**Hand-over after the visit to the body-shop planners, panel loading**

The customer is a car maker's equipment group. It buys by tender on a four-year frame contract, about 400 units a year, and compares bids line by line, so any shortfall must be declared. It needs a floor-standing six-axis robot arm, complete with gripper, to lift steel body panels out of transport racks.

**Work**
- Payload 210 kg including the gripper, its centre up to 300 mm ahead of the tool face and 150 mm off its middle.
- Reach 3,100 mm from the base's turning axis to the wrist centre.
- Panels up to 30 kg, gripped along one edge over at least 1.5 m and once at an end. Gripping points must be resettable on site when a model changes. No panel may fall if the air fails.
- Base turn at least 165° each way. The three main axes reach 100°/s and the wrist axes 150°/s.
- Repeatability ±0.1 mm.

**Given surroundings**
- Racks 1,325 x 1,590 mm and 1,000 mm high. The nearest posts stand 2,080 mm from the turning axis.
- Tool face to ISO 9409-1-125-6-M10, since other tools are shared between lines.
- The plant's cabinet gives six 400 V servo outputs and 24 V. Ethernet and 6 bar air are at hand.
- Hall at 5 to 45 °C.

**Limits**
- Floor fixing within a 1,400 mm circle; at most 1,900 kg complete.
- If the arm runs into the end of its base turn at full speed with full load, it must be held. Parts may be spent in doing so.
- An arm must be exchangeable without touching the floor anchors, and must return to its taught positions.
- Fitters must be able to renew the lines to the gripper without opening the arm.

**Cost**
- Works cost of €42,000 without the cabinet. Processes and suppliers are open.

**Design reasoning**

## What 210 kg at 3.1 m asks of the joints

The load weighs 210 x 9.81 = 2,060 N. Its centre lies 230 + 300 = 530 mm ahead of the wrist centre. With the link (1,356 mm) 85° forward and the forearm (1,400 mm) level, it stands 3.28 m from A2 and gives 6.8 kN m. Link, forearm and wrist, estimated at 200, 185 and 85 kg, add about 6.5 kN m. A2 therefore sees 13.3 kN m at rest.

The second case is a runaway base turn. At 123°/s the loaded arm holds an estimated 10.5 kJ.

## Clearing a 1,000 mm rack

On its own foot the shoulder is 675 mm high, 325 mm below the rack's rim. A taller base casting would cure that, but it would stand about 760 mm high instead of 300. A welded pedestal of 460 mm puts the shoulder at 1,135 mm for the price of cut plate, and it stays on its anchors when an arm is exchanged.

With A2's peak of 17.5 kN m and the counterbalance's 7.1 behind it, the hardest-pulled of twelve anchors on a 1,140 mm circle sees about 4 x 24.6 / (12 x 1.14) = 7 kN from that moment.

## Main choices

| Question | Chosen | Rejected |
|---|---|---|
| Holding 13.3 kN m at A2 | Gas-loaded hydraulic cylinder beside the link | Drive alone: nearly twice the 7 kN m reducer. One steel spring rising from 25 to 37 kN over 211 mm: at 200 mm mean diameter and 700 MPa its coils alone stack to about 750 mm, with 556 mm between the pivots |
| End of the base turn | Dog that slides along a bar | Fixed block with the same buffers and crush tubes: 348 mm wide at a 283 mm radius, it leaves about ±141° |
| Wrist motors | One inside the forearm, two behind the elbow | All inside: two 126 mm motors abreast need 252 mm, and the forearm is 240 mm outside |
| Gripper | Tubes in slit clamps on two beams | Welded frame: can't be reset for a new panel |

## The counterbalance

Bore 63 and rod 36 leave 2,099 mm². At 177 bar that pulls 37 kN, on a lever of 191 mm: 7.1 kN m with the link 85° forward. A2 is left with about 6.2 kN m there and at most about 6.6 elsewhere, when the arm reaches back over its base, against 6.9 rated. After a quick stroke the oil reaches 210 bar, and 210 x 318 / 293 = 228 in a hall at 45 °C. The barrel then bears 22.8 x 31.5 / 3.5 = 205 MPa at its O-ring groove, in S355.

## Torque, axis by axis

| Axis | Needed at rest | Rated / peak, N m | Speed |
|---|---|---|---|
| A1 | none; its peak reaches full speed in about 0.8 s | 4,900 / 12,000 | 123°/s |
| A2 | 6,600, balanced | 6,900 / 17,500 | 115°/s |
| A3 | 4,000 from the load, about 1,600 from the arm | 6,600 / 16,500 | 112°/s |
| A4, A5 | 2,060 x 0.55 = 1,130 from the load, about 40 from the wrist | 1,250 / 3,100 | 179, 172°/s |
| A6 | 2,060 x 0.15 = 310 | 780 / 1,900 | 219°/s |

Every joint turns on the bearings of a bought cycloidal reducer; A5 has a needle bearing on its far side as well. Three like motors of 36 N m drive A1 to A3, and three of 11 N m drive the wrist. Two motor types instead of six serve the cost aim and the customer's spares.

Repeatability asks for little play. A1's gear pair has 0.08 mm on a 135 mm radius, ahead of a 50:1 reducer: 0.04 mm at the load. So small a play, and 14.5 m/s at A1's teeth, are why the spur gears' flanks are ground after hardening.

## Stopping a runaway turn

A fork on the column pushes the dog against a buffer, with a steel crush tube behind it. The drive's peak is 12,000 / 0.283 = 42 kN, which the tube bears at 96 MPa. If its controller fails, the motor can give more than the reducer is rated for: 108 x 50 x 4.5 x 0.8 = 19,400 N m, or 69 kN and 155 MPa. In a crash its 140 mm should fold at about 150 kN over 100 mm, which takes 15 kJ. The arm's 10.5 kJ and an estimated 2 kJ in the motor's rotor and gears make 12.5; a tube of 100 mm would fold over 72 mm and take 10.8 only. The A2 and A3 stops are block buffers on cast lugs. They hold peak torque and gravity only.

## Castings, plate and bar

At 400 a year patterns pay for themselves, and a casting brings its bosses, rooms and ribs with it. Iron serves up to the elbow and in the wrist's two castings. As a plain box with 13 mm walls, the link bears about 26 MPa at A2's peak with the counterbalance behind it, so its section serves stiffness. The forearm is aluminium, because its weight acts on both A2 and A3.

| Pieces | Material | Process and what it asks |
|---|---|---|
| Base frame, column, link arm, wrist body, swing frame | ductile iron | sand cast, then machined; 2° draft on bosses and lugs, about 4 mm of stock on most seats |
| Forearm | aluminium A356 | sand cast, heat treated to T6, machined |
| Pedestal | S235 | plate cut and rolled, welded; the robot's seats milled afterwards |
| Spur gears, most shafts | 42CrMo4 | turned and hobbed; gear teeth induction hardened |
| Gear housing, joint covers | aluminium 6061 | turned or milled |
| Counterbalance | C45, S355, 42CrMo4, iron, bronze | milled and turned |
| Bent brackets, torque arm | S355, S235 | laser cut; brackets bent |
| Gripper beams and tubes | aluminium 6063 | sawn extrusions |
| Gripper clamps and jaws | aluminium 6061 | milled or laser cut |
| Hose guide, hood | acetal, HDPE, ABS | turned, sawn, thermoformed |

Motors, reducers, mitre gears, bearings, seals, accumulators, power clamps, cameras, valve terminal and rotary feed-through are bought.

## Holding a panel without air

Four clamps stand along one edge, 1,800 mm from first to last, and a fifth holds an end. The first of the four sits on a shorter tube, 70 mm further back than the other three, for edges that run back there. Those three stand 760 mm apart and hold a straight edge over 1,520 mm; at 727 mm apart it would be 1,454 only. The clamps' toggles lock when shut, with about 340 N at the pads. At a friction of 0.3, ten pads hold 5 x 2 x 340 x 0.3 = 1,020 N, and the eight that reach a straight edge 816 N, against a panel's 294 N at rest. The gripper weighs about 93 kg, which leaves 117 kg of the payload.

The tubes' feet are screwed to a row of M8 threads, 20 mm apart along each beam's front. Threads for one panel only would mean new holes for the next, and the 12 mm wall is too thin for T-slots. The row takes at most 7% of a beam's stiffness: 250 N at its end bends it by 250 x 840³ / (3 x 70,000 x 1,640,000) = 0.43 mm, instead of 0.40.

## Cables that twist and hoses that wear

The motor cables rise through the hollow A1 joint. Between two clamps, 860 mm take 177° of twist: 206° a metre, in cable made for 360. Nothing hangs below the feet, so the arm is wired and exchanged without its pedestal.

Air, Ethernet and 24 V run outside the forearm in a separate length that unplugs at both ends. A spring draws it in and gives up to 300 mm as A4 turns. The rotary feed-through leaves A6 its full range. With this gripper on, the controller lets A5 bend 105° upward instead of 125°: at 114° the gripper's plate would meet the forearm, with hoses in between. That is enough only with A6 near 0: turned half round, the plate meets the forearm at 114° downward, and turned a quarter, a beam meets the hose outlet on the forearm from about 79° upward. The controller must therefore limit A5 by A6's angle too, which is still to be set up.

## Building and exchanging

1. Weld and machine the pedestal; press in its pins.
2. Join base, A1 reducer and column; then fit the A2 reducer, link, A3 reducer and forearm.
3. Build the wrist on a bench with its gears and push it into the forearm as one unit.
4. Fit the counterbalance and charge it; add gripper and dress pack.
5. Lay the cables, close clamps and covers, fill the gearboxes and set each axis to zero with a two-pin gauge.

An exchange loosens eight M24. A round and a diamond pin bring the next arm back to the same place.

## Check against the brief

| Target | Verdict |
|---|---|
| 210 kg, centre 300 mm ahead and 150 mm aside | Met at rest on A3 to A6; tightest at A4 and A5, about 94% of rated, with 120 N m left for the wrist's estimated 40. Not shown at A2, about 96%: arm masses are estimates, and at 5 °C the nitrogen, if charged at 20 °C, pulls 5% less, which takes about 0.25 of the 0.3 kN m left. Masses and charge have to be worked out from the model |
| Reach 3,100 mm | Met: 350 + 1,351 + 1,400 = 3,101 mm level. As the link stops at 85°, one of 1,350 mm would reach 3,095 mm only |
| 30 kg panels; edge grip of 1.5 m and one end | Met: 1,520 mm on a straight edge, 1,800 mm on one that runs back 70 mm at one end, and a fifth clamp |
| Gripping points resettable | Met: the clamps slide and turn on their tubes, and the tubes' feet move along the beams in steps of 20 mm |
| No panel falls without air | To be tested; rests on friction. With the arm stretched, the pads are 3.1 + 0.23 + 0.71 = 4.0 m out. In a base turn at full speed, a panel with its centre 0.4 m beyond them pulls with 30 x 4.4 x 2.15² = 610 N, or 680 with its weight. Eight pads then need a friction of 0.25; if oiled sheet gives less, the jaws need catches that hold the panel by its shape |
| Base turn ±165° | Met: ±177° |
| 100 and 150°/s | Reached for a second or so: 112 and 172°/s at least. Missed for steady lifting of the full load far out: 5,700 x 0.8 / 6,600 = 0.69 rad/s, or 40°/s, at A2, and 2,600 x 0.8 / 1,170 = 1.8 rad/s, or 102°/s, at A5. Steady lifting at 100°/s would take 6,600 x 1.75 / 0.8 = 14.4 kW at A2, so the buyer is to be asked whether a second is enough |
| ±0.1 mm | To be tested |
| Rack | Shoulder 135 mm above the rim; paths to be tested |
| Tool face, cabinet, air, Ethernet | Face met, with six M10 on 125 mm and an 80 mm pilot; a shared tool finds the standard face once the rotary feed-through and its locating pin are taken off. Air and Ethernet met: the clamps work at 6 bar, and the valve terminal has an Ethernet node. The six motors take 400 V, but whether the cabinet gives three of them 18 A and three 7 A, with more at peak, and reads the resolver board is to be asked of the buyer |
| 5 to 45 °C | The plastic hose guide grows 2.1 mm more than its plate and has 4 mm; the counterbalance loses 5% of its pull at 5 °C and reaches 228 bar at 45 °C, below its 300 bar rupture plug; gearboxes to be tested |
| 1,400 mm circle | Met: 1,240 mm |
| 1,900 kg | 1,670 kg estimated; to be weighed |
| Runaway base turn held | Missed if the drive pushes on: with all that its motor has, it adds 69 x 0.1 = 6.9 kJ to the 12.5 of arm, rotor and gears, and a crush tube takes 150 x 0.1 = 15 kJ. Switches that the dog trips ahead of its buffers must cut the drive; their seats, leads and contacts have to be worked out, and the buyer is to be asked for an input to the cabinet's stop circuit. With the drive cut off, to be tested: the folding force is an estimate |
| Exchange on the same anchors | Met; return to taught positions to be tested |
| Lines renewed with the arm closed | Met for the wearing length from the forearm to the tool; the lines before it run with the arm's cables, and the buyer is to be asked whether they may |
| €42,000 | Not costed, and every piece must be priced before the bid; served by the welded pedestal, castings and two motor types |

Open points and trade-offs:
- A full-speed hit on the A2 or A3 stops is not covered; the controller must brake first. If it fails to, a lug may break and the arm swing on, so these buffers need crush blocks behind them; their energy, the lugs, the travel they cost and a longer stroke for the counterbalance have to be worked out, as its piston meets the head at 91°, 14 mm after the link's lug meets its buffer. A2 must keep its 85° forward for the reach.
- The gripper's hose flexes tightly, so it is a wearing part; how long it lasts has to be found on a test rig.
- The milled edges of the large castings need deburring by hand.

## Stops that a runaway arm can still beat

The model that follows has no switches at A1's stop, and at A2 and A3 neither the crush blocks nor the counterbalance's longer stroke. These hold up its release; the slower steady lifting must be declared in the bid.

design.py (build123d, millimetres) builds the pieces and their assembly, and ends with product, the parts list, where each made piece names the folder of its shop programs. Its other words: bodies: what moves as one, the first standing still; joins: how the copies of a body hold; joints: a tree, each at 0 in the pose drawn; stops: copies that meet at the end of a range; loops: pins that close a linkage; couples: gears, screws, belts and cables; followers: pushed along until they touch; springs: their two ends; order: each copy with the way it comes from, and how far; show: about six seconds of the product at work; stands: false if it is held, hung or bolted down; mounted: what a wall, door or bench holds; pushed: stays until it is moved on; yearly: how many are made in a year; spec: the ratings, loads, sizes and flows of such a product; drives: what moves each axis; tools: tool points with their payload; harnesses: wires and cables with their ends, holds and runs, cut to length. Part 1 of 7:

FILE: design.py
"""Six-axis robot, 210 kg at 3,100 mm, on a pedestal, with dress pack and panel gripper."""

import math
from bisect import bisect
from functools import cache
from itertools import accumulate
from typing import NamedTuple

from build123d import *


# ---------------------------------------------------------------- axes
PEDESTAL_H = 460
SHOULDER_X, SHOULDER_Z = 350, 675  # A2, from the middle of the foot
LINK_L = 1356  # A2 to A3
FOREARM_L, FOREARM_DROP = 1400, 41  # A3 to the wrist centre
FLANGE_L = 230  # wrist centre to the tool flange
LINK_TILT, FOREARM_DIP, WRIST_BEND = 17, 14, 16

# ---------------------------------------------------------------- fits
SLIP = 0.04  # comes off a shaft or spigot that slides into its H7 bore
PRESS = 0.08  # u6: goes onto one that is pressed in
TIGHT = 0.01  # k5 and N7, at a bearing's ring or under a keyed gear
SHRINK = {15: 0.02, 20: 0.04, 32: 0.04, 50: 0.05}  # s6, by seat: under a spur gear the fit alone carries three times the peak torque
PIN_PRESS = {8: 0.02, 10: 0.02, 12: 0.03, 16: 0.04, 20: 0.04}  # r6 to s6, by size: goes onto a diamond pin's shank
LEAD_IN = 0.5  # chamfer of turned edges and bored mouths
EDGE_BREAK = 0.3  # ground or brushed, as the dross is taken off, onto the open cut edges of plates too large for the tumbler
STOCK = 4  # machining stock on castings
DRAFT = 2

# ---------------------------------------------------------------- pedestal
FLOOR_FLANGE_D, FLOOR_FLANGE_BORE, PEDESTAL_PLATE_T = 1240, 900, 30
ANCHOR_CIRCLE, ANCHOR_COUNT, ANCHOR_HOLE = 1140, 12, 22
DRUM_D, DRUM_T = 1016, 10
SEAT_DEPTH = 2  # the seats for the robot's four feet are milled, tapped and reamed after welding
DRUM_H = PEDESTAL_H + SEAT_DEPTH - 2 * PEDESTAL_PLATE_T
HAND_HOLE, HAND_HOLE_R = (360, 280), 12  # in the far side of the drum, for the oil pan
TOP_PLATE_D, TOP_PLATE_BORE = 1030, 400

# ---------------------------------------------------------------- base frame, from the middle of the foot
FOOT_W, FOOT_CUT, FOOT_T, FOOT_WAIST = 830, 125, 32, 764
FOOT_BOLT, FOOT_PARTING, FOOT_PAD_R = (362, 266), 6, 435
PYRAMID_LOW, PYRAMID_HIGH, PYRAMID_H, BASE_WALL = 368, 214, 200, 32  # half widths over the flats, height, level wall
NECK_D, BASE_TOP, BASE_DECK = 400, 225, 195
WINDOW_ANGLE, WINDOW_Z, WINDOW_SIZE, WINDOW_R = 61, 106, (216, 72), 35
TOWER_BACK, TOWER_FRONT, TOWER_KNEE, TOWER_TOP, TOWER_W, TOWER_ROOF = -405, -325, 235, 298, 340, 40
PILOT = 4  # depth of the recess that centres a reducer's carrier

# ---------------------------------------------------------------- rotating column, from the middle of the foot
RING_D, RING_Z, CHAMBER_TOP, DECK_Z, MOTOR_PAD_Z = 490, 275, 392, 414, 430
A1_MOTOR_ANGLE = 160
BARREL_D, A2_SEAT_Y, A2_MOTOR_Y, BARREL_END_Y, MOTOR_WELL_D = 440, -120, -18, 85, 332
PIVOT_X, PIVOT_Z, PIVOT_BOSS_D = -400, 645, 120
PIN_FACE_Y, BALANCER_Y, CRANK_R = -250, -290, 195
NECK_CORE_HOLE = (205, 455)
LIFTING_BOSSES = {"barrel": (SHOULDER_X, -30, 900), "tail": (-300, -174, 722)}  # M20, for the hoist rings that lift the robot
# Tail of the column: x, bottom, top, near and far side (toward -y), fullness
TAIL_ROWS = [(-472, 573, 717, 158, 206, 4), (-385, 542, 718, 158, 205, 4), (-300, 470, 715, 150, 198, 4), (-200, 398, 708, 138, 188, 4), (-100, 372, 708, 120, 170, 4), (0, 372, 728, 98, 144, 4), (100, 380, 785, 84, 118, 4), (190, 430, 842, 72, 104, 4), (250, 490, 852, 68, 100, 4)]
# Neck between ring and barrel: z, x from and to, y from and to, corner radius
NECK_ROWS = [(345, 70, 222, -95, 95, 60), (400, 75, 290, -112, 112, 70), (470, 100, 425, -112, 92, 70), (560, 150, 515, -108, 66, 60)]
# Rib that stays the tail's heel on the ring, against the counterbalance's pull beside it: rows as for the neck
TAIL_RIB_ROWS = [(372, -196, -160, -142, -56, 16), (415, -205, -160, -156, -65, 16), (470, -212, -170, -160, -108, 16), (580, -230, -190, -176, -138, 16)]

# ---------------------------------------------------------------- link arm, from A2, z along the link
LINK_PARTING_Y, LINK_WALL = -240, 13
LINK_FOOT_D, LINK_EAR_D = 410, 110
# z, back, front, outer side, inner side, fullness (inner, outer)
LINK_ROWS = [(-185, -190, 196, -262, -214, (4, 3)), (20, -190, 196, -350, -212, (4, 3.2)), (150, -182, 190, -378, -210, (4, 3.4)), (300, -162, 178, -386, -192, (4, 3.4)), (500, -142, 162, -388, -178, (4, 3.4)), (750, -132, 150, -386, -180, (4, 3.4)),
             (1000, -134, 148, -376, -190, (4, 3.2)), (1191, -152, 154, -352, -196, (4, 3.2)), (1351, -160, 160, -326, -198, (4, 3.6)), (1516, -160, 160, -312, -198, (4, 3.6))]
LINK_ROOM = (55, 1306)
GRIND_STOCK = 0.4
SPOT_D, SPOT_DEPTH, CONE_WASHER_D, CONE_WASHER_T = 30, 1, 28, 6  # the jig spot-faces each M16 seat with a drill's point, and a washer of that cone lies in it
LINK_FOOT_WELL_D, LINK_HEAD_WELL_D, LINK_HEAD_FLOOR_Y, LINK_CAP_Y = 290, 226, -226, -312
LINK_CORE_HOLES, LINK_CORE_HOLE_D = (370, 720, 1060), 84
LINK_CLAMP_Z, LINK_LIFT_Z, LINK_CLAMP_Y = (540, 640), (450, 890), -172  # pads for the harness clamps and two eyebolts, ground until they are clean

# ---------------------------------------------------------------- forearm, from A3
ARM_BACK, ARM_FRONT, ARM_D, ARM_BORE, ARM_WALL = -195, 960, 240, 196, 12
# x, bottom, top, left and right side (toward -y), fullness
ARM_ROWS = [(-201, -204, 160, -98, 100, 4.5), (-100, -204, 164, -104, 106, 4.5), (0, -200, 164, -108, 110, 4.5), (150, -186, 140, -110, 112, 3.8), (300, -168, 106, -110, 110, 3), (480, -157, 80, -112, 112, 2.3), (700, -159, 77, -118, 118, 2.05), (966, -161, 79, -120, 120, 2.05)]
A3_SEAT_Y, A3_BOSS_D, A3_MOTOR_Y, A3_PAD_D = -122, 366, 120, 262
A3_OIL_Y, A3_OIL_Z = -41, {"fill": 187, "drain": -202}  # both lead behind the reducer
DRESS_POSTS, DRESS_BOSS_Z = [(x, y) for x in (-90, 220) for y in (-42, 42)], 172
A6_WINDOW_X, A6_WINDOW, HATCH_T = 683, (230, 100), 3
# Tooling holes through both walls, shut by expander plugs: x, z and the plugs' y; x and the plugs' two z
CROSS_HOLES, UPRIGHT_HOLES, TOOLING_D = [(480, -41, 110), (880, -41, 118), (-150, -150, 93), (-150, 135, 82)], [(480, 80, -155), (880, 77, -159)], 6
TOOLING_BOSS_D, TOOLING_BOSS_Y = 16, 92  # a flat for the drill and the screw's head, where the last cross hole meets the round shoulder
REAR_HOLES = [(-10, 0), (50, 0), (74, 30), (74, -30)]
ARM_CLAMP, GROMMET_AT, GROMMET_D, ARM_TIE_Y = (-146, 0, -206), (205, 114, -96), 40, 96
ARM_RIDGE = [(150, -70, 106, 118), (640, -72, -16, 112)]  # it runs out along the right side from the stop lug: x, bottom, top, side
INTERFACE_X, INTERFACE_Y, INTERFACE_Z, INTERFACE_PORTS = 370, 122, 45, (156, 190)  # the shelf on the left where the dress pack plugs in; y of bus and air

# ---------------------------------------------------------------- wrist, from its centre
GEAR_BACK, GEAR_FLOOR, A4_SEAT_X = ARM_FRONT - FOREARM_L, -394, -330
A4_WHEEL_X, A5_WHEEL_X, WHEEL_W, A5_HUB_D, A5_HUB_L = -358, -384, 18, 50, 12
MOTOR_SPACER_D, MOTOR_SPACER_L, A6_SLEEVE_L, CENTRE_SHAFT_D, SHAFT_GAP = 150, 32, 68, 18, 2
END_CAP_D, END_CAP_T = 52, 7  # it shuts the way on the A4 axis by which ram, pliers and centre shaft enter the knuckle
BODY_FLANGE_D, BODY_FLANGE_FRONT, BODY_NECK_D = 196, -240, 104
KNUCKLE_D, KNUCKLE_NEAR, KNUCKLE_FAR, KNUCKLE_BORE, KNUCKLE_FLOOR, KNUCKLE_CORE = 144, -60, 50, 88, -42.5, 50
MITRE_POCKET_D = 96  # as cast, 6 clear of the gear's tips
A5_BUFFER_X, A5_BUFFER_D, A5_BUFFER_L = -68, 32, 12  # the swing frame meets them at 126.5 degrees
CHEEK_D, CHEEK_IN, CHEEK_OUT = 240, 54, 100  # round cheek, on the left
CASE_IN, CASE_FLOOR, CASE_RIM, CASE_RADII, CASE_WALL = -63, -82, -118, (88, 59), 12  # oval cheek, on the right
HEAD_D, HEAD_BACK, A6_SEAT_X, MITRE_BOX_D = 190, 144, 172, 72
CARTRIDGE_D, CARTRIDGE_NOSE, CARTRIDGE_FLANGE_D, CARTRIDGE_FLANGE_T = 50, 37, 80, 8
# The oval cheek turns on needles that run on the first cartridge, and leave it free lengthwise. An N6 seat alone holds their drawn cup (ISO 3245),
# which a stepped mandrel presses flush with the gear room's floor.
SWING_BEARING, SWING_SEAL, NEEDLE_D, CUP_LIP = (CARTRIDGE_D, 58, 12), (CARTRIDGE_D, 62, 5), 3, 1  # bore, outside and width of both
TRANSFER_Y, TRANSFER_W = 97, 16
TUBE_BEARING_X, TUBE_SEAL_X, CENTRE_SEAL_X, CROSS_SEAL_Z = (-135, -250), -261, -48, 60
TOOL_FLANGE_D, TOOL_CIRCLE, TOOL_PILOT_D = 160, 125, 80  # ISO 9409-1-125-6-M10

# ---------------------------------------------------------------- gears: module, teeth of driver and follower
# The transfer wheel idles between two like pinions, so all of A6's train turns with its motor: 4,050 rpm and 9.3 m/s at most.
# Spur flanks are ground after hardening to ISO 1328 grade 6, which bears 20 m/s; A1 runs fastest, at 14.5.
# Each tooth is thinner by BACKLASH, so a mesh has 0.08 of play: at A1 that is 0.04 at the flange.
A1_GEARS, WRIST_GEARS, TRANSFER_GEARS = (2.5, 24, 108), (2, 22, 60), (2, 22, 34)
A1_OFFSET, SHAFT_OFFSET, IDLER_OFFSET = (m * (a + b) / 2 for m, a, b in (A1_GEARS, WRIST_GEARS, TRANSFER_GEARS))
TRANSFER_OFFSET, BACKLASH = 2 * IDLER_OFFSET, 0.04
WHEEL_BACKLASH = 0.16  # the A4 and A5 wheels don't run in their pinions' housing, so their meshes have 0.2 of play
# Mitre gears: module, teeth, face, bore, hub, apex to the back of the hub, key width
BIG_MITRE, SMALL_MITRE = (2.5, 32, 13, 35, 52, 70, 6), (2, 22, 9, 15, 28, 36, 5)
BIG_MITRE_FRONT, SMALL_MITRE_FRONT = 34, 18  # apex to the circlip that keeps each gear on its shoulder

# ---------------------------------------------------------------- counterbalance, along z from its pivot
EYE_D, EYE_W, BLOCK_W = 110, 36, 96
CYLINDER_BORE, CYLINDER_D, ROD_D = 63, 75, 36
CAP_SPAN, HEAD_SPAN, SOCKET_DEPTH = (66, 104), (358, 428), 14
HEAD_H, TIE_SPACING, ACCUMULATOR_AT, GALLERY_Z = 280, 70, 108, 382
PISTON_L, ROD_L, ROD_EYE_L = 48, 324, 90
BALANCER_BAR = 210  # nitrogen 110; oil 120 with the link upright, 177 at full stroke, and this after a quick one
# The four class 10.9 tie rods are drawn to 35 kN each (75 N m, 415 of 940 MPa). Their 140 kN hold the head shut against 69 kN at work and 98 when the rupture plug opens.
BARREL_MOUTH, ROD_NOSE = (65.5, 4), (33, 5)  # diameter and length of the 17 degree cones that lead the piston seal (64.4) in and the rod seal (34.6) on

# ---------------------------------------------------------------- A1 trailing stop
STOP_X, STOP_BAR_D, STOP_SPAN = -283, 30, 488
STOP_PLATE_T, STOP_BEAM, STOP_CHEEK, STOP_CHEEK_END = 50, (-402, -322), 40, -246
STOP_Z = TOWER_TOP + STOP_PLATE_T / 2
DOG_L, DOG_W, DOG_H, DOG_BACK = 40, 65, 94, 38  # its back slides on the bracket's beam, which keeps it from turning
BUFFER_D, BUFFER_L, CRUSH_T, CRUSH_L, CRUSH_RING_T = 50, 24, 3, 140, 5
FORK_W, FORK_ROOT, FORK_TIP, FORK_GAP = 70, 262, 317, 56

# ---------------------------------------------------------------- A2 and A3 stops
# A lug on the link meets a buffer 3 degrees past each end of the range, square on, at a radius of 266 (A2) or 230 (A3). The drive's peak and gravity
# give 87 and 94 kN there: 25 MPa on the buffer and at most 120 in a lug. The controller brakes at its limits first; a buffer that has been hit comes off by its own two screws.
A2_RANGE, A3_RANGE, OVERRUN = (-50, 85), (-120, 155), 3.5  # from upright and from stretched; the lugs' draft takes half a degree of the overrun
LINK_LUG_Y, SEAT_LUG_Y = -126, -182  # the tips of the link's lugs, and of those on column and forearm
BLOCK_SIZE, BLOCK_T, BLOCK_BASE, BLOCK_BOLTS = (80, 50), 40, 6, [(-22, 0), (22, 0)]

# ---------------------------------------------------------------- mastering
# With A1 at 0, the link upright, the forearm level and the wrist straight, a two-pin gauge enters two parallel holes at each axis. They lie in the
# arm's own housings, never in a stop or a reducer, and are staggered round the axis so that any turn changes their distance.
ZERO_STAGGER = 15

# ---------------------------------------------------------------- harness clamps, DIN 3015-1 groups 5, 4 and 3: bore, height of a half, screw spacing, length
TRUNK_CLAMP, BRANCH_CLAMP, HOSE_CLAMP, HOSE_D = "Trunk clamp half", "Arm clamp half", "Hose clamp half", 23
HOLDERS, HOLDER_SUNK = {TRUNK_CLAMP: (38, 29, 52, 71), BRANCH_CLAMP: (30, 21, 40, 59), HOSE_CLAMP: (HOSE_D, 18, 33, 50)}, 8
# A1 twists the trunk between a clamp in the base frame and one on the column: 177 degrees on 860 mm, or 206 a metre, in cables made for 360.
# No part of it lies below the feet, so the robot is wired, shipped and exchanged without its pedestal.
BASE_HOLD_Z, MAST_HOLD_Z, LINER_BORE = 60, 760, 80

# ---------------------------------------------------------------- connector plate and board
PANEL_Z, PANEL_SIZE, PANEL_T, PANEL_OPENING = 165, (300, 230), 6, (250, 180)
BOARD_SIZE, BOARD_T, BOARD_HOLES, BOARD_AT, STANDOFF_H = (180, 80), 1.6, (170, 70), (0, 24), 10
BOARD_SOCKETS = [(23 * k, -22) for k in range(-3, 4)]  # six resolvers and the data lead
BOX_SIZE, BOX_CORNER, BOX_ROOM, BOX_H, BOX_WALL = (226, 124), 16, (200, 100), 30, 3  # the sealed box over the board
SOCKET_ROW, SOCKET_TAIL, BULKHEAD_H, MOTOR_SOCKET_TAIL = -62, 16, 22, 20
SOCKETS = {"motor": -66, "data": 24, "tool": 60, "air": 88, "earth": 112}  # across the plate
MOTOR_SOCKET_CUTOUT, MOTOR_SOCKET_HOLES, MOTOR_SOCKET_FLANGE = (108, 35), (130, 32), 5  # heavy-duty size 24B; the flange with its gasket

# ---------------------------------------------------------------- dress pack, from A3
DRESS_Z, DRESS_PLATE_T = 262, 12
HOOD_X, HOOD_Y, HOOD_H, HOOD_T, HOOD_RIM = (-50, 350), (-95, 260), 128, 2.5, 16
GUIDE_Y, GUIDE_RISE, GUIDE_D, GUIDE_T, GUIDE_X = -20, 56, 100, 5, (260, 730)
GUIDE_END_ROOM, COLLAR_SCREW = 4, (5, 12)  # the tube grows more than the plate when warm: a set screw holds it in the rear collar, and it slides in the front one
COLLAR_D, COLLAR_L, COLLAR_SOCKET, HOSE_WAY = 122, 60, 40, 60
HOSE_RING_D, HOSE_RING_L, SEAT_T, SEAT_BORE, TAKE_UP = 44, 16, 28, 30, 300
FEED_RING_D, FEED_WAIST_D, FEED_WAIST, FEED_LUG_W, FEED_LUG_REACH = 206, 150, (5, 35), 36, 196  # rotary feed-through on the tool flange
FEED_FLANGE_D, FEED_CIRCLE, FEED_PILOT_D = 230, 200, 100  # its tool side
TORQUE_ARM_T, TORQUE_ARM_TOP = 10, 124

# ---------------------------------------------------------------- gripper, from the tool flange: x ahead, z up
ADAPTER_L, GRIPPER_PLATE_T, GRIPPER_PLATE_W = 55, 20, 400
BEAM_AF, BEAM_BORE, BEAM_L, BEAM_Z = 80, 56, 2180, (-30, 190)
BEAM_X = ADAPTER_L + GRIPPER_PLATE_T + BEAM_AF / 2
BEAM_FRONT = BEAM_X + BEAM_AF / 2
TUBE_D, TUBE_T, PAD_PIN_AT = 40, 4, 18
TUBES = {"Strut": 500, "Short strut": 300, "Outrigger": 200, "Stem": 130}
CLAMP_W, CLAMP_L, CLAMP_SCREWS, CROSS_OFFSET, SLIT = 56, 50, 60, 48, 3
BEAM_PITCH = 20  # of the threads along each beam's front; whatever is screwed there stands at a multiple of it
ROW_Y, END_Y, LEFT_STRUT_Y, CAMERA_Y, REST_Y = (-760, 0, 760), 1040, -940, 340, 640
JAW_T, JAW_PIVOT, JAW_REACH, JAW_OPEN = 12, (180, 18), 355, 14

# ================================================================ the words that pieces are described in
X, Y, Z = Vector(1, 0, 0), Vector(0, 1, 0), Vector(0, 0, 1)
CENTRE = [(0, 0)]
PITCH = {3: 0.5, 4: 0.7, 5: 0.8, 6: 1, 8: 1.25, 10: 1.5, 12: 1.75, 16: 2, 20: 2.5, 24: 3}
CLEARANCE = {3: 3.4, 4: 4.5, 5: 5.5, 6: 6.6, 8: 9, 10: 11, 12: 13.5, 16: 17.5, 24: 26}
CAP_HEADS = {3: (5.5, 2.5), 4: (7, 3), 5: (8.5, 4), 6: (10, 5), 8: (13, 6), 10: (16, 8), 12: (18, 10), 16: (24, 14)}  # ISO 4762: head, key
CAPTIVE_WASHERS = {8: (15, 1.6), 10: (18, 2)}  # ISO 10673 type S, 300 HV: outside, thickness
KEYS = {5: (5, 3, 2.3), 6: (6, 3.5, 2.8), 8: (7, 4, 3.3)}  # DIN 6885, by width: height, depth in the shaft and in the hub
# DIN 471 and 472, by seat: thickness, groove diameter and width, ring width
SHAFT_CLIPS = {15: (1, 14.3, 1.1, 2.2), 17: (1, 16.2, 1.1, 2.3), 20: (1.2, 19, 1.3, 2.6), 32: (1.5, 30.3, 1.6, 3.6), 35: (1.5, 33, 1.6, 3.9), 50: (2, 47, 2.15, 5.1)}
CLIP_LUGS = {15: (3.6, 1.7, 3.3), 17: (3.8, 1.7, 3.3), 20: (4, 2, 3.6), 32: (5.2, 2.5, 4.4), 35: (5.6, 2.5, 5), 50: (6.9, 2.5, 6.3)}  # height, plier hole, gap
BORE_CLIPS = {35: (1.5, 37, 1.6, 3.4), 47: (1.75, 49.5, 1.85, 4.4), 55: (2, 58, 2.15, 5)}
GLANDS = {1.5: (2, 1.2), 2: (2.5, 1.6), 2.5: (3.4, 2)}  # O-ring grooves, by cord: width, depth; 20% squeeze, 80% fill at most
DRILL_POINT = 1 / math.tan(math.radians(59)) / 2  # length of a drill's point, in diameters


def at(x, y, z, out=Z, across=None):
    """A plane through a point, looking along out."""
    return Plane((x, y, z), across or (Y if abs(out.X) > 0.9 else X), out)


def polar(radius, angle):
    return radius * math.cos(math.radians(angle)), radius * math.sin(math.radians(angle))


def circle_of(d, count, start=None):
    """Evenly spaced spots that straddle the axes, unless the first one's angle is given."""
    return [polar(d / 2, (180 / count if start is None else start) + k * 360 / count) for k in range(count)]


def corners_of(w, h, x=0, y=0):
    return [(x + i * w / 2, y + j * h / 2) for i, j in ((1, 1), (-1, 1), (-1, -1), (1, -1))]


def quartered(d, *angles):
    """Spots on a circle at these angles, mirrored into all four quarters."""
    return [spot for angle in angles for spot in corners_of(*polar(d, angle))]


def steps(z, *lengths):
    """A stepped outline as (diameter, z) points, from z through (diameter, up to z) steps."""
    points = []
    for d, to in lengths:
        points = points[:-1] + [(d, to)] if points and points[-1][0] == d else points + [(d, z), (d, to)]
        z = to
    return points


class Holes(NamedTuple):
    """Drilled holes below a face. kind: plain, reamed or tapped; sink: a counterbore's diameter and depth; chamfer: a lead-in."""
    plane: Plane
    spots: list
    d: float
    depth: float
    kind: str = "plain"
    through: bool = True
    sink: tuple = ()
    pitch: float = 0
    chamfer: float = 0


class Bore(NamedTuple):
    """A round seat or pocket below a face; cored: the hole that is there before."""
    plane: Plane
    d: float
    depth: float
    cored: float = 0
    spots: list = CENTRE
    chamfer: float = LEAD_IN


class Facing(NamedTuple):
    """Stock taken off above a face, over a circle or a (length, width); inner: a hole in the face."""
    plane: Plane
    size: float | tuple
    stock: float = STOCK
    inner: float = 0
    spots: list = CENTRE


class Keyseat(NamedTuple):
    """A round-ended slot along the plane's x."""
    plane: Plane
    width: float
    length: float


class Groove(NamedTuple):
    """A groove in a bore, below the plane."""
    plane: Plane
    d: float
    width: float


class Gland(NamedTuple):
    """The groove for an O-ring in a face; lobes: (diameter, spots) of the pockets that it is led round."""
    plane: Plane
    bore: float
    cord: float
    lobes: tuple = ()


class Undercut(NamedTuple):
    """A ring cut away outside a diameter, below the plane."""
    plane: Plane
    d: float
    width: float


class Slit(NamedTuple):
    """A saw cut that lies in the plane: it runs along x and comes in from +y up to the origin."""
    plane: Plane
    length: float
    depth: float


class Round(NamedTuple):
    """A turned piece: outside and bore as (diameter, z) points with z rising; grooves as (diameter, z, width); bell: the radius of the bore's two mouths."""
    outside: list
    bore: list = []
    grooves: list = []
    bore_grooves: list = []
    bell: float = 0


class Splines(NamedTuple):
    """Involute splines, packed with MoS2 paste; a tooth looks to +x. bore: the hub's; run_out: the length of the neck behind a shaft's teeth."""
    module: float
    teeth: int
    bore: float
    run_out: float
    tip = property(lambda self: self.module * (self.teeth + 2))
    neck = property(lambda self: math.floor(self.module * (self.teeth - 2.5)))
    d = property(lambda self: math.ceil(self.tip))


def clear(plane, spots, size, depth, sink=()):
    return Holes(plane, spots, CLEARANCE[size], depth, sink=sink)


def tapped(plane, spots, size, depth, through=False, pitch=0, sink=()):
    return Holes(plane, spots, size, depth, "tapped", through, sink, pitch or PITCH[size])


def dimple(holes, depth, d=14):
    """Room for the head of a screw that holds the piece down on the mill."""
    return Holes(holes.plane, holes.spots, d, depth, through=False)


def plug_port(plane, spots, depth, sink=()):
    """M16 x 1.5 for a DIN 908 oil plug."""
    return tapped(plane, spots, 16, depth, True, 1.5, sink)


def zero_hole(axis, d, side=0):
    """A mastering hole, 8 H7, into a round of diameter d. The plane stands on its axis, with x across it; side: -1 or 1 staggers the hole that way."""
    out, across = polar(d / 2, side * ZERO_STAGGER)
    return Holes(axis.offset(out + 2), [(across, 0)], 8, 12, "reamed", False)


def spot_cones(holes):
    return Holes(holes.plane.offset(1), holes.spots, SPOT_D, SPOT_DEPTH + 1, through=False)


def holder_pair(name):
    """The two screws of a harness clamp."""
    return [(way * HOLDERS[name][2] / 2, 0) for way in (-1, 1)]


def clip_groove(d, z, clips=SHAFT_CLIPS):
    return clips[d][1], z, clips[d][2]


def spline_neck(splines, z):
    return splines.neck, z, splines.run_out


def ring_groove(d, z, cord):
    """The groove round a shaft for an O-ring that lies at z."""
    width, depth = GLANDS[cord]
    return d - 2 * depth, z - width / 2, width


class Stop(NamedTuple):
    """A lug on the link: its two radii, the angles of its two faces, and the angles on column or forearm at which these meet their buffers."""
    radii: tuple
    faces: tuple
    meets: tuple


def link_stop(radii, faces, turns):
    return Stop(radii, faces, (faces[0] + turns[0] - OVERRUN, faces[1] + turns[1] + OVERRUN))


def behind_stop(stop, end, radius, depth):
    """The spot that lies depth behind the face of buffer 0 or 1."""
    (x, y), (u, v) = polar(radius, stop.meets[end]), polar(depth, stop.meets[end] + (90 if end else -90))
    return x + u, y + v


def buffer_seats(stop, seat):
    """The threads for an axis's two buffers, in the drafted sides of their lugs; seat: the reducer's."""
    tip, threads = seat.offset(seat.origin.Y - SEAT_LUG_Y), {}
    for end, name in enumerate(("first buffer", "second buffer")):
        edge = tip.location * Pos(*behind_stop(stop, end, sum(stop.radii) / 2, BLOCK_T)) * Rot(0, 0, stop.meets[end] + (0 if end else 180))
        threads[name] = tapped(Plane(edge * Rot(90 - DRAFT, 0, 0) * Pos(0, -BLOCK_SIZE[1] / 2 - 4)), BLOCK_BOLTS, 8, 16)
    return threads


class Motor(NamedTuple):
    """A servo motor: its flange lies on z = 0 and its shaft points to +z."""
    square: float
    spigot: float
    circle: float
    screw: int
    splines: Splines
    shaft_l: float
    flange: float
    ends: tuple  # of stator, brake and resolver cap, behind the flange
    kg: tuple  # stator, rotor, brake, resolver
    name: str


class Reducer(NamedTuple):
    """A cycloidal reducer: its case's flange stands on z = 0 and its output looks to +z."""
    d: float
    flange: float
    spigot: float
    back: float
    nose: float  # diameter of the case ahead of the flange
    front: float
    carrier: float
    out: float
    case_spots: list
    case_screw: int
    carrier_spots: list
    carrier_screw: int
    hollow: float
    shaft: Round
    ratio: float
    kg: float
    name: str


# ================================================================ bought drives
# Every joint that slides together between a motor and its gears is splined. At the motors' peaks the flanks bear at most 6 and 9 MPa, with three teeth in four at work.
MAIN_SPLINES, WRIST_SPLINES = Splines(1, 30, 28.5, 16), Splines(0.6, 27, 15.5, 12)  # DIN 867 teeth, as there is no spline hob; motors and reducers are ordered so
MAIN_MOTOR = Motor(192, 180, 215, 12, MAIN_SPLINES, 58, 16, (195, 250, 300), (16, 6, 3.8, 1.2), "AC servo motor 192, 400 V, 5.7 kW, 36 N m, 108 at peak, 18 A, 4800 rpm, with splined shaft (module 1, 30 teeth), shaft seal, 24 V brake 45 N m and resolver")
WRIST_MOTOR = Motor(126, 110, 130, 8, WRIST_SPLINES, 40, 12, (130, 185, 232), (5.8, 2.2, 1.4, 0.6), "AC servo motor 126, 400 V, 2.6 kW, 11 N m, 33 at peak, 7 A, 6000 rpm, with splined shaft (module 0.6, 27 teeth), shaft seal, 24 V brake 13 N m and resolver")
SOCKET_RISE, SOCKET_SPACING, SOCKET_L = 20, 36, 26  # the two M23 angle sockets, which can be turned
A1_REDUCER = Reducer(490, 30, 410, 55, 380, 44, 330, 54, circle_of(452, 20), 16, circle_of(270, 12), 16, 140,
                     Round(steps(-68, (130 - SLIP, -63), (170, -30), (186, 0), (170, 16)), steps(-68, (118, 16))), 50, 96, "hollow cycloidal reducer 490, ratio 50, 4900 N m")
A2_REDUCER = Reducer(410, 36, 340, 65, 340, 72, 300, 85, circle_of(376, 16), 16, circle_of(240, 16), 16, 0,
                     Round(steps(-84, (50, -30), (64, 0), (36, 44)), [*steps(-84, (MAIN_SPLINES.bore, -30)), (0, -30)]), 241, 98, "cycloidal reducer 410, ratio 241, 7000 N m")
A3_REDUCER = Reducer(360, 30, 310, 80, 306, 56, 256, 67, circle_of(335, 16), 12, circle_of(185, 12), 16, 0,
                     Round(steps(-101, (50, -47), (64, 0), (36, 26)), [*steps(-101, (MAIN_SPLINES.bore, -47)), (0, -47)]), 241, 79, "cycloidal reducer 360 with wide discs, ratio 241, 6600 N m")
WRIST_BOLTS, A4_CASE_BOLTS = quartered(218, 28, 56), quartered(218, 14, 42, 68)
A4_REDUCER = Reducer(ARM_D, 60, 190, 5, ARM_D, 60, 184, 68, A4_CASE_BOLTS, 10, quartered(164, 15, 75), 10, 40,
                     Round(steps(-33, (50 + SHRINK[50], -10), (56, 10), (70, 26), (56, 40)), steps(-33, (38, 40)), [clip_groove(50, -28 - SHAFT_CLIPS[50][2])]), 63, 17, "hollow cycloidal reducer 240, ratio 63, 1250 N m")
A5_REDUCER = Reducer(CHEEK_D, 16, 190, 4, 190 - SLIP, 60, 160, 66, circle_of(215, 12), 8, quartered(120, 30, 54, 78), 10, 58,
                     Round(steps(0, (44, 14), (70, 36), (44, 46), (35 + TIGHT, 86.5)), [], [clip_groove(35, 82)]), 63, 14, "cycloidal reducer 240, through-bolted, ratio 63, 1250 N m")
A6_REDUCER = Reducer(186, 24, 140, 17, 146, 32, 120, 41, circle_of(164, 8), 8, circle_of(100, 12), 8, 0,
                     Round(steps(-45, (15 + TIGHT, -24), (24, -6), (34, 8), (24, 18)), [], [clip_groove(15, -42 - SHAFT_CLIPS[15][2])]), 111, 8, "cycloidal reducer 186, ratio 111, 780 N m")
REDUCERS = {"A1": A1_REDUCER, "A2": A2_REDUCER, "A3": A3_REDUCER, "A4": A4_REDUCER, "A5": A5_REDUCER, "A6": A6_REDUCER}
INPUT_KEYSEATS = {"A4": Keyseat(at(25, 0, -19, X, Z), 6, 16), "A5": Keyseat(at(17.5, 0, 62, X, Z), 6, 20), "A6": Keyseat(at(7.5, 0, -33, X, Z), 5, 14)}
CARRIER_PINS = {"A2": circle_of(240, 2, 0), "A3": circle_of(185, 2, 0)}  # a round and a diamond pin in place of each pilot, as no mill takes the link lying flat
CENTRE_GEAR_BOLTS = tapped(at(0, 0, -63, -Z), circle_of(150, 6), 8, 16)
FLANGE_DOWEL_ANGLE = 30
FLANGE_DOWEL = [polar(50, FLANGE_DOWEL_ANGLE)]
TWIN_SEALS = {"Drive tube seal": (35, 55, 8, 24), "Centre seal": (18, 24, 4, 2), "Cross seal": (20, 35, 7, 10)}  # shaft, outside, width, grams
# Bearings: bore, outside, width, grams, name. Both rings of each ball bearing sit tight, so it has clearance C3; C4 in the nose, whose seat a gear closes too.
BEARINGS = {"Pinion bearing": (20, 47, 20.6, 160, "double-row angular contact ball bearing 3204 C3, 20 x 47 x 20.6"), "Tube bearing": (35, 55, 10, 75, "ball bearing 6907 C3, 35 x 55 x 10"),
            "Nose bearing": (15, 28, 7, 16, "ball bearing 6902 C4, 15 x 28 x 7"), "Cross bearing": (17, 35, 10, 39, "ball bearing 6003 C3, 17 x 35 x 10"),
            "Swing bearing": (*SWING_BEARING, 47, "full-complement drawn cup needle roller bearing DL 50 12, 50 x 58 x 12"),
            "Idler bearing": (17, 35, 14, 55, "double-row angular contact ball bearing 3003 C3, 17 x 35 x 14"), "Eye bearing": (40, 80, 28, 580, "sealed spherical roller bearing 2208-2RS, 40 x 80 x 28")}


def motor_bolts(motor):
    return circle_of(motor.circle, 4)


def thread_depth(screw):
    return round(1.8 * screw)


# ================================================================ machined features of each piece
FOOT_BOLTS = [*corners_of(2 * FOOT_BOLT[0], 2 * FOOT_BOLT[1]), *corners_of(2 * FOOT_BOLT[1], 2 * FOOT_BOLT[0])]
FOOT_PINS = [(314, 314), (-314, -314)]
STOP_BOLTS, STOP_DOWELS = ([(-365, y) for y in row] for row in ((-85, -30, 30, 85), (-130, 130)))
A2_STOP, A3_STOP = link_stop((226, 306), (64, 76), (-A2_RANGE[1], -A2_RANGE[0])), link_stop((190, 270), (244, 272), (A3_RANGE[0] - 90, A3_RANGE[1] - 90))
PANEL_FACE = at(TOWER_BACK, 0, PANEL_Z, -X, -Y)
PANEL_BOLTS = corners_of(PANEL_SIZE[0] - 24, PANEL_SIZE[1] - 24)
FLOOR_FLANGE = {"anchors": Holes(at(0, 0, PEDESTAL_PLATE_T), circle_of(ANCHOR_CIRCLE, ANCHOR_COUNT), ANCHOR_HOLE, PEDESTAL_PLATE_T)}
PEDESTAL_TOP, FOOT_SEAT_Z = at(0, 0, PEDESTAL_PLATE_T), PEDESTAL_PLATE_T - SEAT_DEPTH
TOP_PLATE = {
    "eyebolts": tapped(PEDESTAL_TOP, circle_of(680, 4, 0), 16, PEDESTAL_PLATE_T, True),
    **{f"seat {k}": Facing(at(*polar(FOOT_PAD_R, angle), FOOT_SEAT_Z, Z, Vector(*polar(1, angle + 90))), (220, 120), SEAT_DEPTH) for k, angle in enumerate(range(45, 360, 90), 1)},
    "bolts": tapped(at(0, 0, FOOT_SEAT_Z), FOOT_BOLTS, 24, FOOT_SEAT_Z, True),
    "pins": Holes(at(0, 0, FOOT_SEAT_Z), FOOT_PINS, 20, FOOT_SEAT_Z, "reamed"),
}
BASE = {
    "feet": Facing(at(0, 0, 0, -Z), (230, 230), spots=corners_of(620, 620)),
    "under deck": Holes(at(0, 0, BASE_DECK - STOCK, -Z), A1_REDUCER.carrier_spots, CLEARANCE[16], 34, sink=(30, STOCK)),
    "bracket": tapped(at(-172, 0, BASE_DECK - STOCK, -Z), [(0, 32), (0, 0)], 8, 14),
    "drain": plug_port(at(0, 0, BASE_DECK - STOCK, -Z), [(72, 0)], 30, (26, STOCK)),
    "earth": tapped(at(-160, 0, BASE_DECK - STOCK, -Z), [(0, 80), (0, -80)], 8, 17, sink=(26, 2)),
    "top": Facing(at(0, 0, BASE_TOP), NECK_D + 10, inner=90),
    "pilot": Bore(at(0, 0, BASE_TOP), A1_REDUCER.carrier, PILOT, 90),
    "tube": Bore(at(0, 0, BASE_TOP - PILOT), 110, 32, 90),
    "O-ring": Gland(at(0, 0, BASE_TOP - PILOT), 170, 2),
    "bolts": clear(at(0, 0, FOOT_T), FOOT_BOLTS, 24, FOOT_T, (50, 2)),
    "pins": Holes(at(0, 0, FOOT_T), FOOT_PINS, 20, FOOT_T, "reamed"),
    "tower": Facing(at((TOWER_BACK + TOWER_FRONT) / 2, 0, TOWER_TOP), (130, TOWER_W + 50), 6),
    "stop": tapped(at(0, 0, TOWER_TOP), STOP_BOLTS, 16, 28),
    "stop dowels": Holes(at(0, 0, TOWER_TOP), STOP_DOWELS, 20, 28, "reamed", False),
    "zero": zero_hole(at(0, 0, BASE_TOP - 13, Y), NECK_D + 2, 1),
    "panel": tapped(PANEL_FACE, PANEL_BOLTS, 6, 12),
}

A1_MOTOR_FACE = at(*polar(A1_OFFSET, A1_MOTOR_ANGLE), MOTOR_PAD_Z, Z, Vector(*polar(1, A1_MOTOR_ANGLE - 90)))
A2_SEAT = at(SHOULDER_X, A2_SEAT_Y, SHOULDER_Z, -Y)
A2_MOTOR_FACE = at(SHOULDER_X, A2_MOTOR_Y, SHOULDER_Z, Y, -X)
A2_FLOOR = A2_REDUCER.back + 3
A2_WALL = A2_MOTOR_Y - A2_SEAT_Y - A2_FLOOR
MAST_BOLTS = [(25, 110), (25, 160)]
PIN_BOLTS = circle_of(80, 6)
COLUMN = {
    "bottom": Facing(at(0, 0, RING_Z, -Z), RING_D + 10, inner=390),
    "A1 seat": Bore(at(0, 0, RING_Z, -Z), A1_REDUCER.spigot, A1_REDUCER.back + 3, A1_REDUCER.spigot - 2 * STOCK),
    "A1 bolts": tapped(at(0, 0, RING_Z, -Z), A1_REDUCER.case_spots, 16, 28),
    "scallops": Bore(at(0, 0, RING_Z, -Z), 44, 38, 0, [spot for spot in circle_of(RING_D + 20, 20, 0) if spot[0] < RING_D / 2], 0),
    "pad": Facing(A1_MOTOR_FACE, (224, 224)),
    "boss": Facing(at(0, 0, MOTOR_PAD_Z), 164),
    "mast pad": Facing(at(25, 135, MOTOR_PAD_Z), (70, 120)),
    "A1 motor seat": Bore(A1_MOTOR_FACE, MAIN_MOTOR.spigot, 5),
    "A1 motor O-ring": Gland(A1_MOTOR_FACE, 184, 2),
    "pinion way": Bore(A1_MOTOR_FACE.offset(-5), 72, 36),
    "A1 motor bolts": tapped(A1_MOTOR_FACE, motor_bolts(MAIN_MOTOR), 12, 22),
    "tube seal": Bore(at(0, 0, MOTOR_PAD_Z), 130, 16),
    "tube way": Bore(at(0, 0, MOTOR_PAD_Z - 16), 116, 24),
    "mast bolts": tapped(at(0, 0, MOTOR_PAD_Z), MAST_BOLTS, 10, 20),
    "A1 oil": plug_port(at(0, 0, DECK_Z), [(-50, 180), (112, 145), (50, -176), (-20, -182)], DECK_Z - CHAMBER_TOP),
    "A2 face": Facing(A2_SEAT, BARREL_D + 4, inner=320),
    "A2 seat": Bore(A2_SEAT, A2_REDUCER.spigot, A2_FLOOR, A2_REDUCER.spigot - 4 * STOCK),
    "A2 motor seat": Bore(A2_SEAT.offset(-A2_FLOOR), MAIN_MOTOR.spigot, A2_WALL + STOCK + 1, MAIN_MOTOR.spigot - 2 * STOCK),  # right through, so that it is cut with the reducer's seat
    "A2 bolts": tapped(A2_SEAT, A2_REDUCER.case_spots, 16, 28),
    "pivot face": Facing(at(PIVOT_X, PIN_FACE_Y, PIVOT_Z, -Y), PIVOT_BOSS_D + 10, 6),
    "pivot": Bore(at(PIVOT_X, PIN_FACE_Y, PIVOT_Z, -Y), 50, 46, 42),
    "pivot bolts": tapped(at(PIVOT_X, PIN_FACE_Y, PIVOT_Z, -Y), PIN_BOLTS, 10, 23),
    "A1 zero": zero_hole(at(0, 0, RING_Z + 58, Y), RING_D, -1),
    "A2 zero": zero_hole(at(SHOULDER_X, A2_SEAT_Y + 20, SHOULDER_Z, X, Z), BARREL_D - 6, 1),
    **buffer_seats(A2_STOP, A2_SEAT),
    **{f"{name} eyebolt": tapped(at(*spot), CENTRE, 20, 30) for name, spot in LIFTING_BOSSES.items()},
    "A2 motor face": Facing(A2_MOTOR_FACE, 290, inner=170),
    "A2 motor bolts": tapped(A2_MOTOR_FACE, motor_bolts(MAIN_MOTOR), 12, 22),  # blind: 5 of iron stay between the drill's point and the oil
    "A2 oil": plug_port(A2_MOTOR_FACE, [(0, 125), (0, -125)], A2_WALL),
    "tooling hole": Holes(at(-310, -200, 610, -Y), CENTRE, 6, 54),
    "neck hole": Holes(at(0, -118, 0, -Y), [NECK_CORE_HOLE], 6, 32),
}

LINK_FOOT_Y, LINK_HEAD_Y = A2_SEAT_Y - A2_REDUCER.out, A3_SEAT_Y - A3_REDUCER.out
LINK_EAR_FACE, LINK_PADS = at(-CRANK_R, PIN_FACE_Y, 0, -Y), at(0, LINK_CLAMP_Y, 0, Y, -X)
FOOT_FLOOR, HEAD_FLOOR = at(0, PIN_FACE_Y, 0, -Y), at(0, LINK_HEAD_FLOOR_Y, LINK_L, -Y)
LINK = {
    "foot face": Facing(at(0, LINK_FOOT_Y, 0, Y), (344, 344)),
    "foot pins": Holes(at(0, LINK_FOOT_Y, 0, Y), CARRIER_PINS["A2"], 16, 46, "reamed", chamfer=1),
    "foot bolts": clear(FOOT_FLOOR, A2_REDUCER.carrier_spots, 16, 48),
    "cover bolts": tapped(FOOT_FLOOR, circle_of(190, 4), 6, 16),
    "ear face": Facing(LINK_EAR_FACE, (118, 118)),
    "ear": Bore(LINK_EAR_FACE, 50, 44, chamfer=1),
    "ear bolts": tapped(LINK_EAR_FACE, PIN_BOLTS, 10, 23),
    "head face": Facing(at(0, LINK_HEAD_Y, LINK_L, Y), (286, 286)),
    "head pins": Holes(at(0, LINK_HEAD_Y, LINK_L, Y), CARRIER_PINS["A3"], 16, 38, "reamed", chamfer=1),
    "cap bolts": tapped(at(0, LINK_CAP_Y, LINK_L, -Y), quartered(248, 62), 6, 12),
    "head bolts": clear(HEAD_FLOOR, A3_REDUCER.carrier_spots, 16, 40),
    "pads": Facing(LINK_PADS, (110, 60), GRIND_STOCK, spots=[(0, z) for z in (*LINK_CLAMP_Z, *LINK_LIFT_Z)]),
    "clamp bolts": tapped(LINK_PADS, [(x, z) for z in LINK_CLAMP_Z for x, _ in holder_pair(BRANCH_CLAMP)], 6, 13),
    "eyebolts": tapped(LINK_PADS, [(0, z) for z in LINK_LIFT_Z], 12, 30, True),
    "earth": tapped(at(32, LINK_CLAMP_Y, LINK_LIFT_Z[0], Y), CENTRE, 6, 12),
    "A2 zero": zero_hole(at(0, LINK_PARTING_Y + 12, 0, X, Z), LINK_FOOT_D - 2, -1),
    "A3 zero": zero_hole(at(0, LINK_PARTING_Y - 8, LINK_L), 2 * LINK_ROWS[-1][2], -1),
}
LINK |= {f"{end} seats": spot_cones(LINK[f"{end} bolts"]) for end in ("foot", "head")}

A3_SEAT = at(0, A3_SEAT_Y, 0, -Y)
A3_MOTOR_FACE = at(0, A3_MOTOR_Y, 0, Y, -X)
REAR_FACE, FRONT_FACE = at(ARM_BACK, 0, -FOREARM_DROP, -X), at(ARM_FRONT, 0, -FOREARM_DROP, X)
SHAFT_SPOTS = [(0, SHAFT_OFFSET), (0, -SHAFT_OFFSET)]
HATCH_FACE = at(A6_WINDOW_X, ARM_D / 2 + 2, -FOREARM_DROP, Y)
HATCH_SIZE, HATCH_ROWS, HATCH_PITCH = (A6_WINDOW[0] + 42, A6_WINDOW[1] + 26), (A6_WINDOW[0] + 22, A6_WINDOW[1] + 13), 60  # the cover; its screws' rows and pitch
HATCH_BOLTS = [*corners_of(HATCH_ROWS[0], HATCH_PITCH), *corners_of(3 * HATCH_PITCH, HATCH_ROWS[1]), *corners_of(HATCH_PITCH, HATCH_ROWS[1])]
GROMMET_FACE, ARM_TIE_FACE = at(*GROMMET_AT, Y), at(CROSS_HOLES[0][0], ARM_TIE_Y, -FOREARM_DROP, -Y)
INTERFACE_PAD, LINE_PAD = at(INTERFACE_X, INTERFACE_Y, -30, Y), at(INTERFACE_X - 100, INTERFACE_Y, -72, Y, Z)
INTERFACE_BOLTS, WRIST_DOWEL = [(-18, 0), (18, 0)], [(109, 0)]
TOOLING_PLUGS = {**{side: [at(x, y * way.Y, z, way) for x, z, y in CROSS_HOLES] for side, way in (("left", Y), ("right", -Y))},
                 "top": [at(x, 0, z) for x, z, _ in UPRIGHT_HOLES], "bottom": [at(x, 0, z, -Z) for x, _, z in UPRIGHT_HOLES], "rear": [Plane(REAR_FACE.location * Pos(*spot, -11)) for spot in REAR_HOLES]}
TOOLING_HOLES = {side: [Holes(plug.offset(10), CENTRE, TOOLING_D, 38) for plug in row] for side, row in TOOLING_PLUGS.items()}

ARM = {
    "A3 face": Facing(A3_SEAT, A3_BOSS_D + 10, inner=260),
    "A3 seat": Bore(A3_SEAT, A3_REDUCER.spigot, A3_REDUCER.back + 3, A3_REDUCER.spigot - 8 * STOCK),
    "A3 seal": Bore(A3_SEAT.offset(-A3_REDUCER.back - 3), 72, 10),
    "A3 way": Bore(A3_SEAT.offset(-A3_REDUCER.back - 13), 60, 12),
    "A3 bolts": tapped(A3_SEAT, A3_REDUCER.case_spots, 12, 28),
    **{f"A3 {use}": tapped(at(0, A3_OIL_Y, z, (Z * z).normalized()), CENTRE, 16, 22, pitch=1.5, sink=(24, 6)) for use, z in A3_OIL_Z.items()},
    **{f"A3 {use} way": Holes(at(0, A3_OIL_Y, z, (Z * z).normalized()), CENTRE, 8.5, abs(z) - A3_REDUCER.spigot / 2 + 10, through=False) for use, z in A3_OIL_Z.items()},
    "motor face": Facing(A3_MOTOR_FACE, A3_PAD_D + 10, inner=160),
    "motor seat": Bore(A3_MOTOR_FACE, MAIN_MOTOR.spigot, 6, 160),
    "motor bolts": tapped(A3_MOTOR_FACE, motor_bolts(MAIN_MOTOR), 12, 22),
    "hatch face": Facing(HATCH_FACE, (A6_WINDOW[0] + 70, A6_WINDOW[1] + 60)),
    "hatch bolts": tapped(HATCH_FACE, HATCH_BOLTS, 5, 11),
    "grommet face": Facing(GROMMET_FACE, GROMMET_D + 30),
    "grommet": Bore(GROMMET_FACE, GROMMET_D, 36),
    "clamp pad": Facing(at(*ARM_CLAMP, -Z), (120, 90), 6),
    "clamp bolts": tapped(at(*ARM_CLAMP, -Z), holder_pair(BRANCH_CLAMP), 6, 13),
    "dimples": Holes(REAR_FACE.offset(8), REAR_HOLES, 20, 14, through=False),
    "rear face": Facing(at(ARM_BACK, 0, -22, -X), (240, 410), 6),
    "rear seats": Bore(REAR_FACE, WRIST_MOTOR.spigot, 28, 96, SHAFT_SPOTS),
    "rear bolts": tapped(REAR_FACE, [(u, v + z) for _, z in SHAFT_SPOTS for u, v in motor_bolts(WRIST_MOTOR)], 8, 16),
    "front face": Facing(FRONT_FACE, ARM_D + 10, 6, 180),
    "front seat": Bore(FRONT_FACE, ARM_BORE, 48, ARM_BORE - 2 * STOCK),
    "wrist bolts": tapped(FRONT_FACE, WRIST_BOLTS, 10, 24),
    "wrist dowel": Holes(FRONT_FACE, WRIST_DOWEL, 8, 11, "reamed", False),
    "interface pad": Facing(INTERFACE_PAD, (90, 76)),
    "interface bolts": tapped(INTERFACE_PAD, INTERFACE_BOLTS, 6, 13),
    "line pad": Facing(LINE_PAD, (86, 58)),
    "line bolts": tapped(LINE_PAD, holder_pair(HOSE_CLAMP), 6, 14),
    "zero": zero_hole(at(0, A3_SEAT_Y + 48, 0), A3_BOSS_D + 3, 1),
    **buffer_seats(A3_STOP, A3_SEAT),
    "dress bolts": tapped(at(0, 0, DRESS_BOSS_Z + 8), DRESS_POSTS, 10, 28, sink=(34, 8)),
}

# Two-lip seals on the drive tube, the centre shaft and both cross shafts part the wrist into four oil rooms: gear housing with the A4 reducer,
# knuckle with the A5 reducer, transfer case, and mitre box with the A6 reducer. With the wrist level, each has a plug above and one below.
GEAR_FRONT_FACE, GEAR_BACK_FACE = at(0, 0, A4_SEAT_X), at(0, 0, GEAR_BACK - PILOT, -Z)  # z runs along the forearm
PINION_BEARING_X = -420  # its rear face
GEAR_HOUSING_ROUND = Round(steps(GEAR_BACK - PILOT, (ARM_BORE - SLIP, GEAR_BACK), (ARM_D, A4_SEAT_X)),
                           steps(GEAR_BACK - PILOT, (WRIST_MOTOR.spigot + 4, GEAR_BACK - PILOT + GLANDS[1.5][1]), (WRIST_MOTOR.spigot, GEAR_BACK + 1), (A5_HUB_D + 6, GEAR_FLOOR), (A4_REDUCER.spigot, A4_SEAT_X)))
GEAR_HOUSING = {
    "pinion rooms": Bore(GEAR_FRONT_FACE, 54, A4_SEAT_X - GEAR_FLOOR, 0, SHAFT_SPOTS, 0),
    "O-ring": Gland(GEAR_FRONT_FACE, 193.5, 1.5, (61, SHAFT_SPOTS)),
    "case bolts": tapped(GEAR_FRONT_FACE, A4_CASE_BOLTS, 10, 24),
    "wrist bolts": clear(GEAR_FRONT_FACE, WRIST_BOLTS, 10, A4_SEAT_X - GEAR_BACK, (18.5, 13)),
    "seat mouths": Bore(GEAR_BACK_FACE, 48.2, PILOT, 0, SHAFT_SPOTS, 0),
    "bearing seats": Bore(GEAR_BACK_FACE.offset(-PILOT), 47 - TIGHT, PINION_BEARING_X + 20.6 - GEAR_BACK, 0, SHAFT_SPOTS),
    "pinion ways": Bore(at(0, 0, PINION_BEARING_X + 20.6, -Z), 41, 7, 0, SHAFT_SPOTS, 0),
    **{f"clip {k}": Groove(at(0, y, PINION_BEARING_X - BORE_CLIPS[47][2], -Z), *BORE_CLIPS[47][1:3]) for k, (_, y) in enumerate(SHAFT_SPOTS, 1)},
    "motor bolts": tapped(GEAR_BACK_FACE, motor_bolts(WRIST_MOTOR), 8, 18),
    "dowel": Holes(at(0, 0, GEAR_BACK, -Z), WRIST_DOWEL, 8, 10, "reamed", False),
    "fill": plug_port(at(0, ARM_D / 2, A5_WHEEL_X + 7, Y), CENTRE, 13, (24, 1)),
    "drain": plug_port(at(0, -ARM_D / 2, A4_WHEEL_X + 9, -Y), CENTRE, 13, (24, 1)),
    "zero": zero_hole(at(0, 0, A5_WHEEL_X + 7, Y), ARM_D, 1),
}

BODY_BACK = at(A4_SEAT_X + A4_REDUCER.out - PILOT, 0, 0, -X)
KNUCKLE_FACE, KNUCKLE_FRONT = at(0, KNUCKLE_FAR, 0, Y), at(KNUCKLE_D / 2, 0, 0, X)
